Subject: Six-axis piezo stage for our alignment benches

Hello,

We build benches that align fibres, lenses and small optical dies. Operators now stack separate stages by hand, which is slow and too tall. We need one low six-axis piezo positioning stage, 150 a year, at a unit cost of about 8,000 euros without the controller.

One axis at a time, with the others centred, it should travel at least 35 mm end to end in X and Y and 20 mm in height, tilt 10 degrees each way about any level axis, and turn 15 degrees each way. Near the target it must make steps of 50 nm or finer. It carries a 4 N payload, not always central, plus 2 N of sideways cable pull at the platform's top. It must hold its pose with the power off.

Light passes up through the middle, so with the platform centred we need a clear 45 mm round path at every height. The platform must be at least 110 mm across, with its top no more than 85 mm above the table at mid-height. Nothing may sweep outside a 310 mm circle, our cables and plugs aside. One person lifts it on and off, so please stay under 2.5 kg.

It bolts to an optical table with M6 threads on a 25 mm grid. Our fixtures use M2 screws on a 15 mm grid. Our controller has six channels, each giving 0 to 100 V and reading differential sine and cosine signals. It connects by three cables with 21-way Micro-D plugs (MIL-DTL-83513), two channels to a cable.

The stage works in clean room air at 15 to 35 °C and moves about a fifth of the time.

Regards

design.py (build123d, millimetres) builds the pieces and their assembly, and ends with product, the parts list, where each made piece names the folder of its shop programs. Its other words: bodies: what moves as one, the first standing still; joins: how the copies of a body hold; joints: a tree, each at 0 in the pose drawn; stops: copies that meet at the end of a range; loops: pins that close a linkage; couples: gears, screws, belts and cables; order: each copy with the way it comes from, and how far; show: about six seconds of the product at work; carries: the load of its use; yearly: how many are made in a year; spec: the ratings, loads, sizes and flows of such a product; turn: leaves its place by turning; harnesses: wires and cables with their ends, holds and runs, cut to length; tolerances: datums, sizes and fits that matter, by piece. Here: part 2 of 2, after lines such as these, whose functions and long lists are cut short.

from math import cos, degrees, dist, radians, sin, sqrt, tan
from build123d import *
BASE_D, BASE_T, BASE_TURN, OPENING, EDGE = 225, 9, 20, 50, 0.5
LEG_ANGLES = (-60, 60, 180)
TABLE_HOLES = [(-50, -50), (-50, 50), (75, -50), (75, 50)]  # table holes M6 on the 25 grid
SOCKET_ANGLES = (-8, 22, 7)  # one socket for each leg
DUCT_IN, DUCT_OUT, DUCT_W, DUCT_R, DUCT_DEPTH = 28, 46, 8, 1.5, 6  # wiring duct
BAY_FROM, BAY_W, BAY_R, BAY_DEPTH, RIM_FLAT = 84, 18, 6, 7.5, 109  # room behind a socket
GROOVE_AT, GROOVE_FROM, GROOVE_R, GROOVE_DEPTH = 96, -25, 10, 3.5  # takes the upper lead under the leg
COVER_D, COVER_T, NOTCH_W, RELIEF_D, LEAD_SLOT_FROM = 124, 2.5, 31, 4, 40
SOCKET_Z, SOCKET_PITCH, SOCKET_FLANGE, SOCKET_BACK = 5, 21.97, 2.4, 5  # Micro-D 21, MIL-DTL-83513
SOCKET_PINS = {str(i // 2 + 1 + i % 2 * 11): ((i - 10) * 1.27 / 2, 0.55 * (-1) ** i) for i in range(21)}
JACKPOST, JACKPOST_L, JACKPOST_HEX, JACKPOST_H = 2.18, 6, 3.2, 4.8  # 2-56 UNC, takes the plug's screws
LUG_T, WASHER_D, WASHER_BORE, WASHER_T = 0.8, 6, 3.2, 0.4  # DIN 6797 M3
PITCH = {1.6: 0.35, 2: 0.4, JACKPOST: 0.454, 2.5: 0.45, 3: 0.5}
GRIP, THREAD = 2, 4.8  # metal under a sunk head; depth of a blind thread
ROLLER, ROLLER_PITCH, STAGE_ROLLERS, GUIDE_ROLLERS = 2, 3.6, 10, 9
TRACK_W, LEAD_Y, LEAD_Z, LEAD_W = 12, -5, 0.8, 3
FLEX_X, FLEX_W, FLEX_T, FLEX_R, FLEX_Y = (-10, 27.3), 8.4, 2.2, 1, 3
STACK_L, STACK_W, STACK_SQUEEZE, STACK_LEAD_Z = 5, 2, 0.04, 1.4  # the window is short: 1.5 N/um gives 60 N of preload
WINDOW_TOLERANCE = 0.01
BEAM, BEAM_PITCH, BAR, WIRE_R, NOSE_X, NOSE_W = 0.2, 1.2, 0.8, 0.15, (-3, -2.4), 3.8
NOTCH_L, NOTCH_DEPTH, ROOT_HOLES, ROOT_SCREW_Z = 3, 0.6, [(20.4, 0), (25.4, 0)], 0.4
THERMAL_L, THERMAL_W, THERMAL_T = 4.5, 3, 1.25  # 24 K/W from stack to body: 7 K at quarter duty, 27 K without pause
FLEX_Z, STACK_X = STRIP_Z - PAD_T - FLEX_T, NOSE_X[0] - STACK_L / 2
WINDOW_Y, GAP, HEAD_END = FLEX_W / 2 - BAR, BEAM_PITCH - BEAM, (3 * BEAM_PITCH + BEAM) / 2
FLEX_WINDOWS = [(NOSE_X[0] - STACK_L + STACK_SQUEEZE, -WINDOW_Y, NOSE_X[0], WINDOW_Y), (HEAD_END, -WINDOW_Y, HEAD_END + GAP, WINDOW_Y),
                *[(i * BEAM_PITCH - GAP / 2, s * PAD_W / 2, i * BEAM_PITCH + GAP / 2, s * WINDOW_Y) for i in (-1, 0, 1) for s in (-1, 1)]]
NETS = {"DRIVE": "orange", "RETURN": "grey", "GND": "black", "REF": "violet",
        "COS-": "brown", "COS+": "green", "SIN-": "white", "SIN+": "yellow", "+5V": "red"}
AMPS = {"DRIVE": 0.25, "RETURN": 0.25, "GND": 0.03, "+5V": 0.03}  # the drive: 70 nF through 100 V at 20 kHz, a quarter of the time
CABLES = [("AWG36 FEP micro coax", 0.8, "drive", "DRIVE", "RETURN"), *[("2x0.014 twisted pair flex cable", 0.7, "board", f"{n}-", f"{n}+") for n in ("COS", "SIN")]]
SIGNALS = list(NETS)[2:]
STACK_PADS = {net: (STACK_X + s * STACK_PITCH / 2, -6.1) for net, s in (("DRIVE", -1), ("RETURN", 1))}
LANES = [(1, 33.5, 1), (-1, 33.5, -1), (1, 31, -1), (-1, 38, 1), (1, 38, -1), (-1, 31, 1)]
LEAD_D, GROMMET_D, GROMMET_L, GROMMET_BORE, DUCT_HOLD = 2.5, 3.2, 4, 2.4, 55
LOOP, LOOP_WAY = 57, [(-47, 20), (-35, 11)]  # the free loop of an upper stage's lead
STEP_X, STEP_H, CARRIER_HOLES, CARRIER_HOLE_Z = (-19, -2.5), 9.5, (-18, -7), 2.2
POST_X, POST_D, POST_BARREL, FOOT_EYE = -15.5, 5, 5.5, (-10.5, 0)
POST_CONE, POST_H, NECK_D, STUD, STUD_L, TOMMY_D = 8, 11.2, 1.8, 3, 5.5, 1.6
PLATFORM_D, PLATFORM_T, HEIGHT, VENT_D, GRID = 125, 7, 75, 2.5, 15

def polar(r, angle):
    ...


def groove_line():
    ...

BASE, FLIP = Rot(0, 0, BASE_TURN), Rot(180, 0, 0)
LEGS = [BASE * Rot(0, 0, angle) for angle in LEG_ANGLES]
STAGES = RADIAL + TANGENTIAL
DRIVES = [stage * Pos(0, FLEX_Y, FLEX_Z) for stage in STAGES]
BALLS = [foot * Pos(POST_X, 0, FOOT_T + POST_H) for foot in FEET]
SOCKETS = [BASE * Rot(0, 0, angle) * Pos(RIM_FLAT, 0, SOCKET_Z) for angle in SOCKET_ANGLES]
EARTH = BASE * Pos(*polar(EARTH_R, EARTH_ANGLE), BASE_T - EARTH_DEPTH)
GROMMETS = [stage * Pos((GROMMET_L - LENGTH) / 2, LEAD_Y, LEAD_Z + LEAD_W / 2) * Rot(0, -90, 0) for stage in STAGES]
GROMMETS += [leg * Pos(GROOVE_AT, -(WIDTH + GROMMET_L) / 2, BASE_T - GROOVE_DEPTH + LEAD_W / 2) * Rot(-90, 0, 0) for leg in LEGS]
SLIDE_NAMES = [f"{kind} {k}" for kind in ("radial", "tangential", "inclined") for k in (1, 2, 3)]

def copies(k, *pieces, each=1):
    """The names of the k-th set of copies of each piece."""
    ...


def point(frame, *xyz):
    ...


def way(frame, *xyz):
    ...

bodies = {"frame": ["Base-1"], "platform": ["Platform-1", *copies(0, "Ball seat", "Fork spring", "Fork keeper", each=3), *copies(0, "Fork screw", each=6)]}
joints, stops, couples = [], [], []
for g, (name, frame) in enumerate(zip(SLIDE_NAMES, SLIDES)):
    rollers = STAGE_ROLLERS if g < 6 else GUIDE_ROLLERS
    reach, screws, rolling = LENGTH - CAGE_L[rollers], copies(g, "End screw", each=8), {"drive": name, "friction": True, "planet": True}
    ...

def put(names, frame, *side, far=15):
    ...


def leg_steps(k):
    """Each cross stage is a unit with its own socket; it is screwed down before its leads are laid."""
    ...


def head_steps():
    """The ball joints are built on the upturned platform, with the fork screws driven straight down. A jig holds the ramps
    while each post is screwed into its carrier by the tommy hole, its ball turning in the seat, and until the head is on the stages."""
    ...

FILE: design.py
def lead(g):
    """From a stage's board round the duct to nine pins of its leg's socket, the drive outermost. The drive runs inside
    the screen of a coax; sine and cosine are differential, in twisted pairs."""
    k, (side, lane, turn) = g % 3, LANES[g]
    leg, socket, outlet, fitted = LEGS[k], SOCKETS[k], BASE * Rot(0, 0, SOCKET_ANGLES[k]), f"Jackpost-{2 * k + 1}"
    low, y, sweep = BASE_T - DUCT_DEPTH + LEAD_D / 2, side * DUCT_W / 5, turn * (SOCKET_ANGLES[k] - LEG_ANGLES[k]) % 360
    pads = {net: str(i + 1) for row in (SIGNALS, STACK_PADS) for i, net in enumerate(row)}
    pins = dict(zip(NETS, list(SOCKET_PINS)[::-side][1:]))
    cups = {pin: point(socket, -SOCKET_BACK, *SOCKET_PINS[pin]) for pin in pins.values()}
    holds = {name: {"by": f"Grommet-{n + 1}", "at": point(GROMMETS[n], 0, 0, 0), "along": way(GROMMETS[n], 0, 0, 1)}
             for name, n in [("exit", g), ("groove", g + 3)][:1 + g // 3]}
    holds["duct"] = {"by": "tape", "on": "Base-1", "at": point(outlet, DUCT_HOLD, y, low), "along": way(outlet, 1, 0, 0), "after": fitted}
    runs = [["board", 11.7, "exit"], ["drive", 10.2, "exit"], {"via": ["duct", RIM_FLAT - SOCKET_BACK - DUCT_HOLD - 0.9, "socket"], "cover": "white braid"}]
    if g < 3:
        start, path = "exit", [point(leg, LEAD_SLOT_FROM + 1, LEAD_Y, BASE_T - 1)]
    else:
        start, path = "groove", [point(leg, *groove_line() @ t + Vector(0, 0, GROMMETS[-1].position.Z)) for t in (0.2, 0.3, 0.4, 0.7, 0.95)]
        path.append(point(leg, DUCT_OUT - 6, turn, low + 1))
        holds["groove"]["after"] = f"@cross stage {k + 1}"
        runs.append({"via": ["exit", LOOP, *[point(leg, GROOVE_AT, *yz) for yz in LOOP_WAY], "groove"], "cover": "white braid"})
    path += [point(leg, *polar(lane, turn * a), low) for a in range(24, sweep - 18, 12)]
    path += [point(outlet, lane + 3, y - 2 * turn, low), point(outlet, lane + 12, y, low)]
    length = round(sum(map(dist, [holds[start]["at"], *path], [*path, holds["duct"]["at"]])))
    runs.append({"via": [start, length, *path, "duct"], "cover": "white braid"})
    return {
        "name": f"Lead {g + 1}", "after": f"Sensor board-{g + 1}", "holds": holds,
        "ends": {"board": {"board": f"Sensor board-{g + 1}", "ref": "J1", "out": way(STAGES[g], -1, -0.5, 0)},
                 "drive": {"board": f"Sensor board-{g + 1}", "ref": "J3", "out": way(STAGES[g], -1, 0, 0)},
                 "socket": {"on": f"Socket-{k + 1}", "by": "solder", "out": way(socket, -1, 0, 0), "pins": cups,
                            "at": [sum(values) / len(cups) for values in zip(*cups.values())]}},
        "runs": runs,
        "wires": [[net, f"board.{pads[net]}", f"socket.{pins[net]}", f"AWG36 {NETS[net]} PTFE", AMPS.get(net, 0.01)] for net in ("GND", "REF", "+5V")],
        "cables": [{"kind": kind, "d": d, "from": end, "to": "socket",
                    "cores": [[net, pads[net], pins[net], NETS[net], AMPS.get(net, 0.01)] for net in nets]} for kind, d, end, *nets in CABLES]}


def stack_leads(g):
    stage = STAGES[g]
    return {
        "name": f"Stack leads {g + 1}", "after": f"Sensor board-{g + 1}",
        "ends": {"board": {"board": f"Sensor board-{g + 1}", "ref": "J2", "out": way(stage, 0, 1, 0)},
                 "stack": {"on": f"Piezo stack-{g + 1}", "by": "lead", "at": point(DRIVES[g], STACK_X, -STACK_W / 2, STACK_LEAD_Z),
                           "out": way(stage, 0, -1, 0),
                           "pins": {str(i + 1): point(DRIVES[g], x, -STACK_W / 2, STACK_LEAD_Z) for i, (x, _) in enumerate(STACK_PADS.values())}}},
        "holds": {"notch": {"by": "glue", "on": f"Flexure-{g + 1}", "at": point(DRIVES[g], STACK_X, -WINDOW_Y, FLEX_T - NOTCH_DEPTH / 2),
                            "along": way(stage, 0, 1, 0)}},
        "runs": [["board", 5.5, "notch", 2.4, "stack"]],
        "wires": [[net, f"board.{pin}", f"stack.{pin}", f"AWG36 {NETS[net]} PTFE", AMPS[net]] for pin, net in enumerate(STACK_PADS, 1)]}


def earth():
    """Bonds the frame to the middle socket's first pin; the shells are bonded by their jackposts."""
    socket = SOCKETS[2]
    pin = point(socket, -SOCKET_BACK, *SOCKET_PINS["1"])
    return {
        "name": "Earth", "after": "@cross stage 3",
        "ends": {"lug": {"on": "Earth screw-1", "by": "ring M3", "at": point(EARTH, 0, 0, WASHER_T), "out": way(socket, 1, 0, 0), "row": [0, 0, 1],
                         "after": "Earth screw-1"},
                 "socket": {"on": "Socket-3", "by": "solder", "at": pin, "out": way(socket, -1, 0, 0), "pins": {"1": pin}}},
        "runs": [["lug", 27.5, "socket"]],
        "wires": [["PE", "socket.1", "lug.1", "AWG26 green-yellow PTFE"]]}


def made(folder, material="aluminium 6061-T6", finish="aluminium", **more):
    return {"folder": folder, "material": material, "finish": finish, **more}


def thread(male, d, length, x=0, z=0):
    return [{"male": male, "d": d, "pitch": PITCH[d], "from": [x, 0, z], "to": [x, 0, z - length]}]


def pose(x=0, y=0, inward=(0, 0, 0), turn=0):
    """The six stages' places for a shift of the platform, a lift at each leg and a turn."""
    shifts = [Vector(way(stage, 1, 0, 0)).dot(Vector(x, y)) for stage in STAGES]
    return {name: shift + more for name, shift, more in zip(SLIDE_NAMES, shifts, [-i for i in inward] + [turn] * 3)}


product = {
    "name": "Six-axis piezo nanopositioning stage",
    "yearly": 150,
    "pieces": {
        "Base": made("base"), "Cover": made("cover"), "Platform": made("platform"),
        "Stage body": made("stage_body"), "Guide body": made("guide_body"),
        "Cross plate": made("cross_plate"), "Wedge": made("wedge"), "Fork keeper": made("fork_keeper"),
        "Carrier": made("carrier", threads=thread(False, STUD, THREAD, POST_X, STEP_H)),
        "Side rail": made("side_rail", "stainless steel 440C", "stainless steel"),
        "Centre rail": made("centre_rail", "stainless steel 440C", "stainless steel"),
        "Flexure": made("flexure", "stainless steel 17-4PH", "stainless steel"),
        "Friction pad": made("friction_pad", "ceramic Al2O3", "white ceramic"),
        "Drive spring": made("drive_spring", "stainless spring steel 301", "stainless steel", flexible=True),
        "Friction strip": made("friction_strip", "ceramic Al2O3", "white ceramic"),
        "Sensor board": made("sensor_board", "FR4", "green plastic"),
        "Post foot": made("post_foot", "stainless steel 304", "blackened steel"),
        "Post": made("post", "stainless steel 17-4PH", "blackened steel", threads=thread(True, STUD, STUD_L - 1, z=-1)),
        "Ball seat": made("ball_seat", "phosphor bronze", "bronze"),
        "Fork spring": made("fork_spring", "stainless spring steel 301", "stainless steel", flexible=True),
        **{f"{kind} {part}": {"bought": f"crossed roller cage, {rollers} rollers of 2 mm, with end buffers", "material": "stainless steel 440C", "finish": "stainless steel"}
           for kind, rollers in (("Stage", STAGE_ROLLERS), ("Guide", GUIDE_ROLLERS)) for part in ("roller cage", "roller")},
        "Piezo stack": {"bought": "piezo stack actuator 2 x 2 x 5, 100 V 0.5 W, with leads and end caps lapped to 5 um", "material": "ceramic PZT", "finish": "green plastic", "grams": 0.2},
        "Scale": {"bought": "reflective glass encoder scale 56 x 3.5 x 0.5, 20 um pitch, with distance-coded reference marks", "material": "glass", "finish": "chrome", "grams": 0.3},
        "Thermal pad": {"bought": f"silicone-free thermal gap pad {THERMAL_L} x {THERMAL_W} x {THERMAL_T}, 5 W/mK", "material": "rubber", "finish": "grey rubber", "grams": 0.05},
        "Ball": {"bought": "silicon nitride ball 5, grade 5, half drilled", "material": "ceramic Si3N4", "finish": "black ceramic", "grams": 0.2},
        "Grommet": {"bought": f"FKM cable sleeve {GROMMET_BORE} x {GROMMET_D} x {GROMMET_L}", "material": "rubber FKM", "finish": "black rubber", "grams": 0.03},
        "Socket": {"bought": "Micro-D 21 socket with solder cups, 150 V 3 A", "material": "aluminium", "finish": "nickel", "grams": 5},
        "Earth lock washer": {"bought": "toothed lock washer DIN 6797 A 3.2", "material": "stainless spring steel 301", "finish": "stainless steel"},
        "Jackpost": {"bought": "Micro-D jackpost 2-56 UNC", "material": "stainless steel 303", "finish": "stainless steel", "grams": 0.4,
                     "threads": thread(True, JACKPOST, JACKPOST_L)},
        **{name: {"bought": size, "material": "stainless steel 304", "finish": "stainless steel"} for name, size in {
            "Cover screw": "ISO10642 M3x6", "Earth screw": "ISO4762 M3x5", "Body screw": "ISO4762 M2.5x6", "Rail screw": "ISO4762 M1.6x8",
            "Plate screw": "ISO4762 M3x6", "Wedge screw": "ISO4762 M3x6", "Carrier screw": "ISO4762 M3x6", "Foot screw": "ISO4762 M1.6x4",
            "Fork screw": "ISO10642 M2x6", "Rail set screw": "ISO4026 M2x3 with thread lock", "End screw": "ISO7045 M2.5x3 with thread lock",
            "Flexure screw": "ISO10642 M2x4 with thread lock", "Dowel": "ISO2338 2x6"}.items()}},
    "bodies": bodies,
    "joins": [
        *[[*copies(g, *pair), "glue"] for g in range(6) for pair in (
            ("Piezo stack", "Flexure"), ("Friction pad", "Flexure"), ("Friction strip", "Centre rail"), ("Scale", "Centre rail"),
            ("Sensor board", "Stage body"), ("Thermal pad", "Stage body"))],
        *[[dowel, seat, "press"] for g, seat in enumerate(["Base-1"] * 3 + copies(0, "Cross plate", "Wedge", each=3)) for dowel in copies(g, "Dowel", each=2)],
        # The grommets are squeezed into their slots as well as bonded
        *[[f"Grommet-{g + 1}", f"Stage body-{g + 1}" if g < 6 else "Base-1", "glue"] for g in range(9)],
        *[[*copies(k, "Ball", "Post"), "glue"] for k in range(3)],
        *[[*copies(k, "Ball seat"), "Platform-1", "glue"] for k in range(3)]],
    # The ball's range is the rated swing; what ends it is the slides' stops, before the neck meets the fork
    "joints": joints + [{"name": "ball", "type": "ball", "on": "inclined 1", "moves": "platform", "at": point(BALLS[0], 0, 0, 0), "axis": [0, 0, 1],
                         "range": {"tilt": [-14, 14], "lean": [-14, 14], "turn": [-21, 21]}}],
    "loops": [{"between": ["platform", SLIDE_NAMES[k + 6]], "type": "ball", "at": point(BALLS[k], 0, 0, 0), "axis": [0, 0, 1]} for k in (1, 2)],
    "stops": stops,
    # The window's length sets the stack's preload
    "tolerances": {"Flexure": {"general": "ISO 2768-mK", "datums": [[NOSE_X[0], 0, FLEX_T / 2]],
                               "features": [{"at": [FLEX_WINDOWS[0][0], 0, FLEX_T / 2], "place": WINDOW_TOLERANCE}]}},
    "couples": couples,
    "order": [
        {"put": ["Base-1"]}, put(copies(0, "Dowel", each=6), BASE),
        *[step for k in range(3) for step in leg_steps(k)],
        put(["Earth lock washer-1"], BASE), put(["Earth screw-1"], BASE),
        put(["Cover-1"], BASE, far=40), put(copies(0, "Cover screw", each=6), BASE),
        {"group": "head", "steps": head_steps()}, put(["@head"], BASE, far=40), put(copies(0, "Wedge screw", each=6), BASE, far=40)],
    "harnesses": [earth()] + [harness(g) for g in (5, 2, 0, 1, 3, 4) for harness in (stack_leads, lead)],
    "show": [{"move": move, "seconds": 0.9} for move in (
        pose(inward=(16, 16, 16)), pose(inward=(-10, -10, -10)), pose(x=16), pose(y=16), pose(inward=(14, 0, -14)), pose(turn=15), pose())],
    "carries": [{"on": ["Platform-1"], "newtons": 5}, {"on": ["Platform-1"], "newtons": 2.5, "way": [1, 0, 0]}],
    "spec": {"size": [None, None, HEIGHT], "grams": 2170, "volts": 100, "watts": 3, "range_c": [10, 40],
             # The base stands free, and in use is bolted down; it has the clearance holes, the table the threads
             "mates": [["Base-1", "table holes M6", point(BASE, *TABLE_HOLES[0]), [0, 0, -1]], ["Platform-1", "M2"]],
             "work": [{"drive": name, "by": "motor", "out": name, "travel": 42, "newtons": 3, "rated": 6.4} for name in SLIDE_NAMES[:6]]},
}
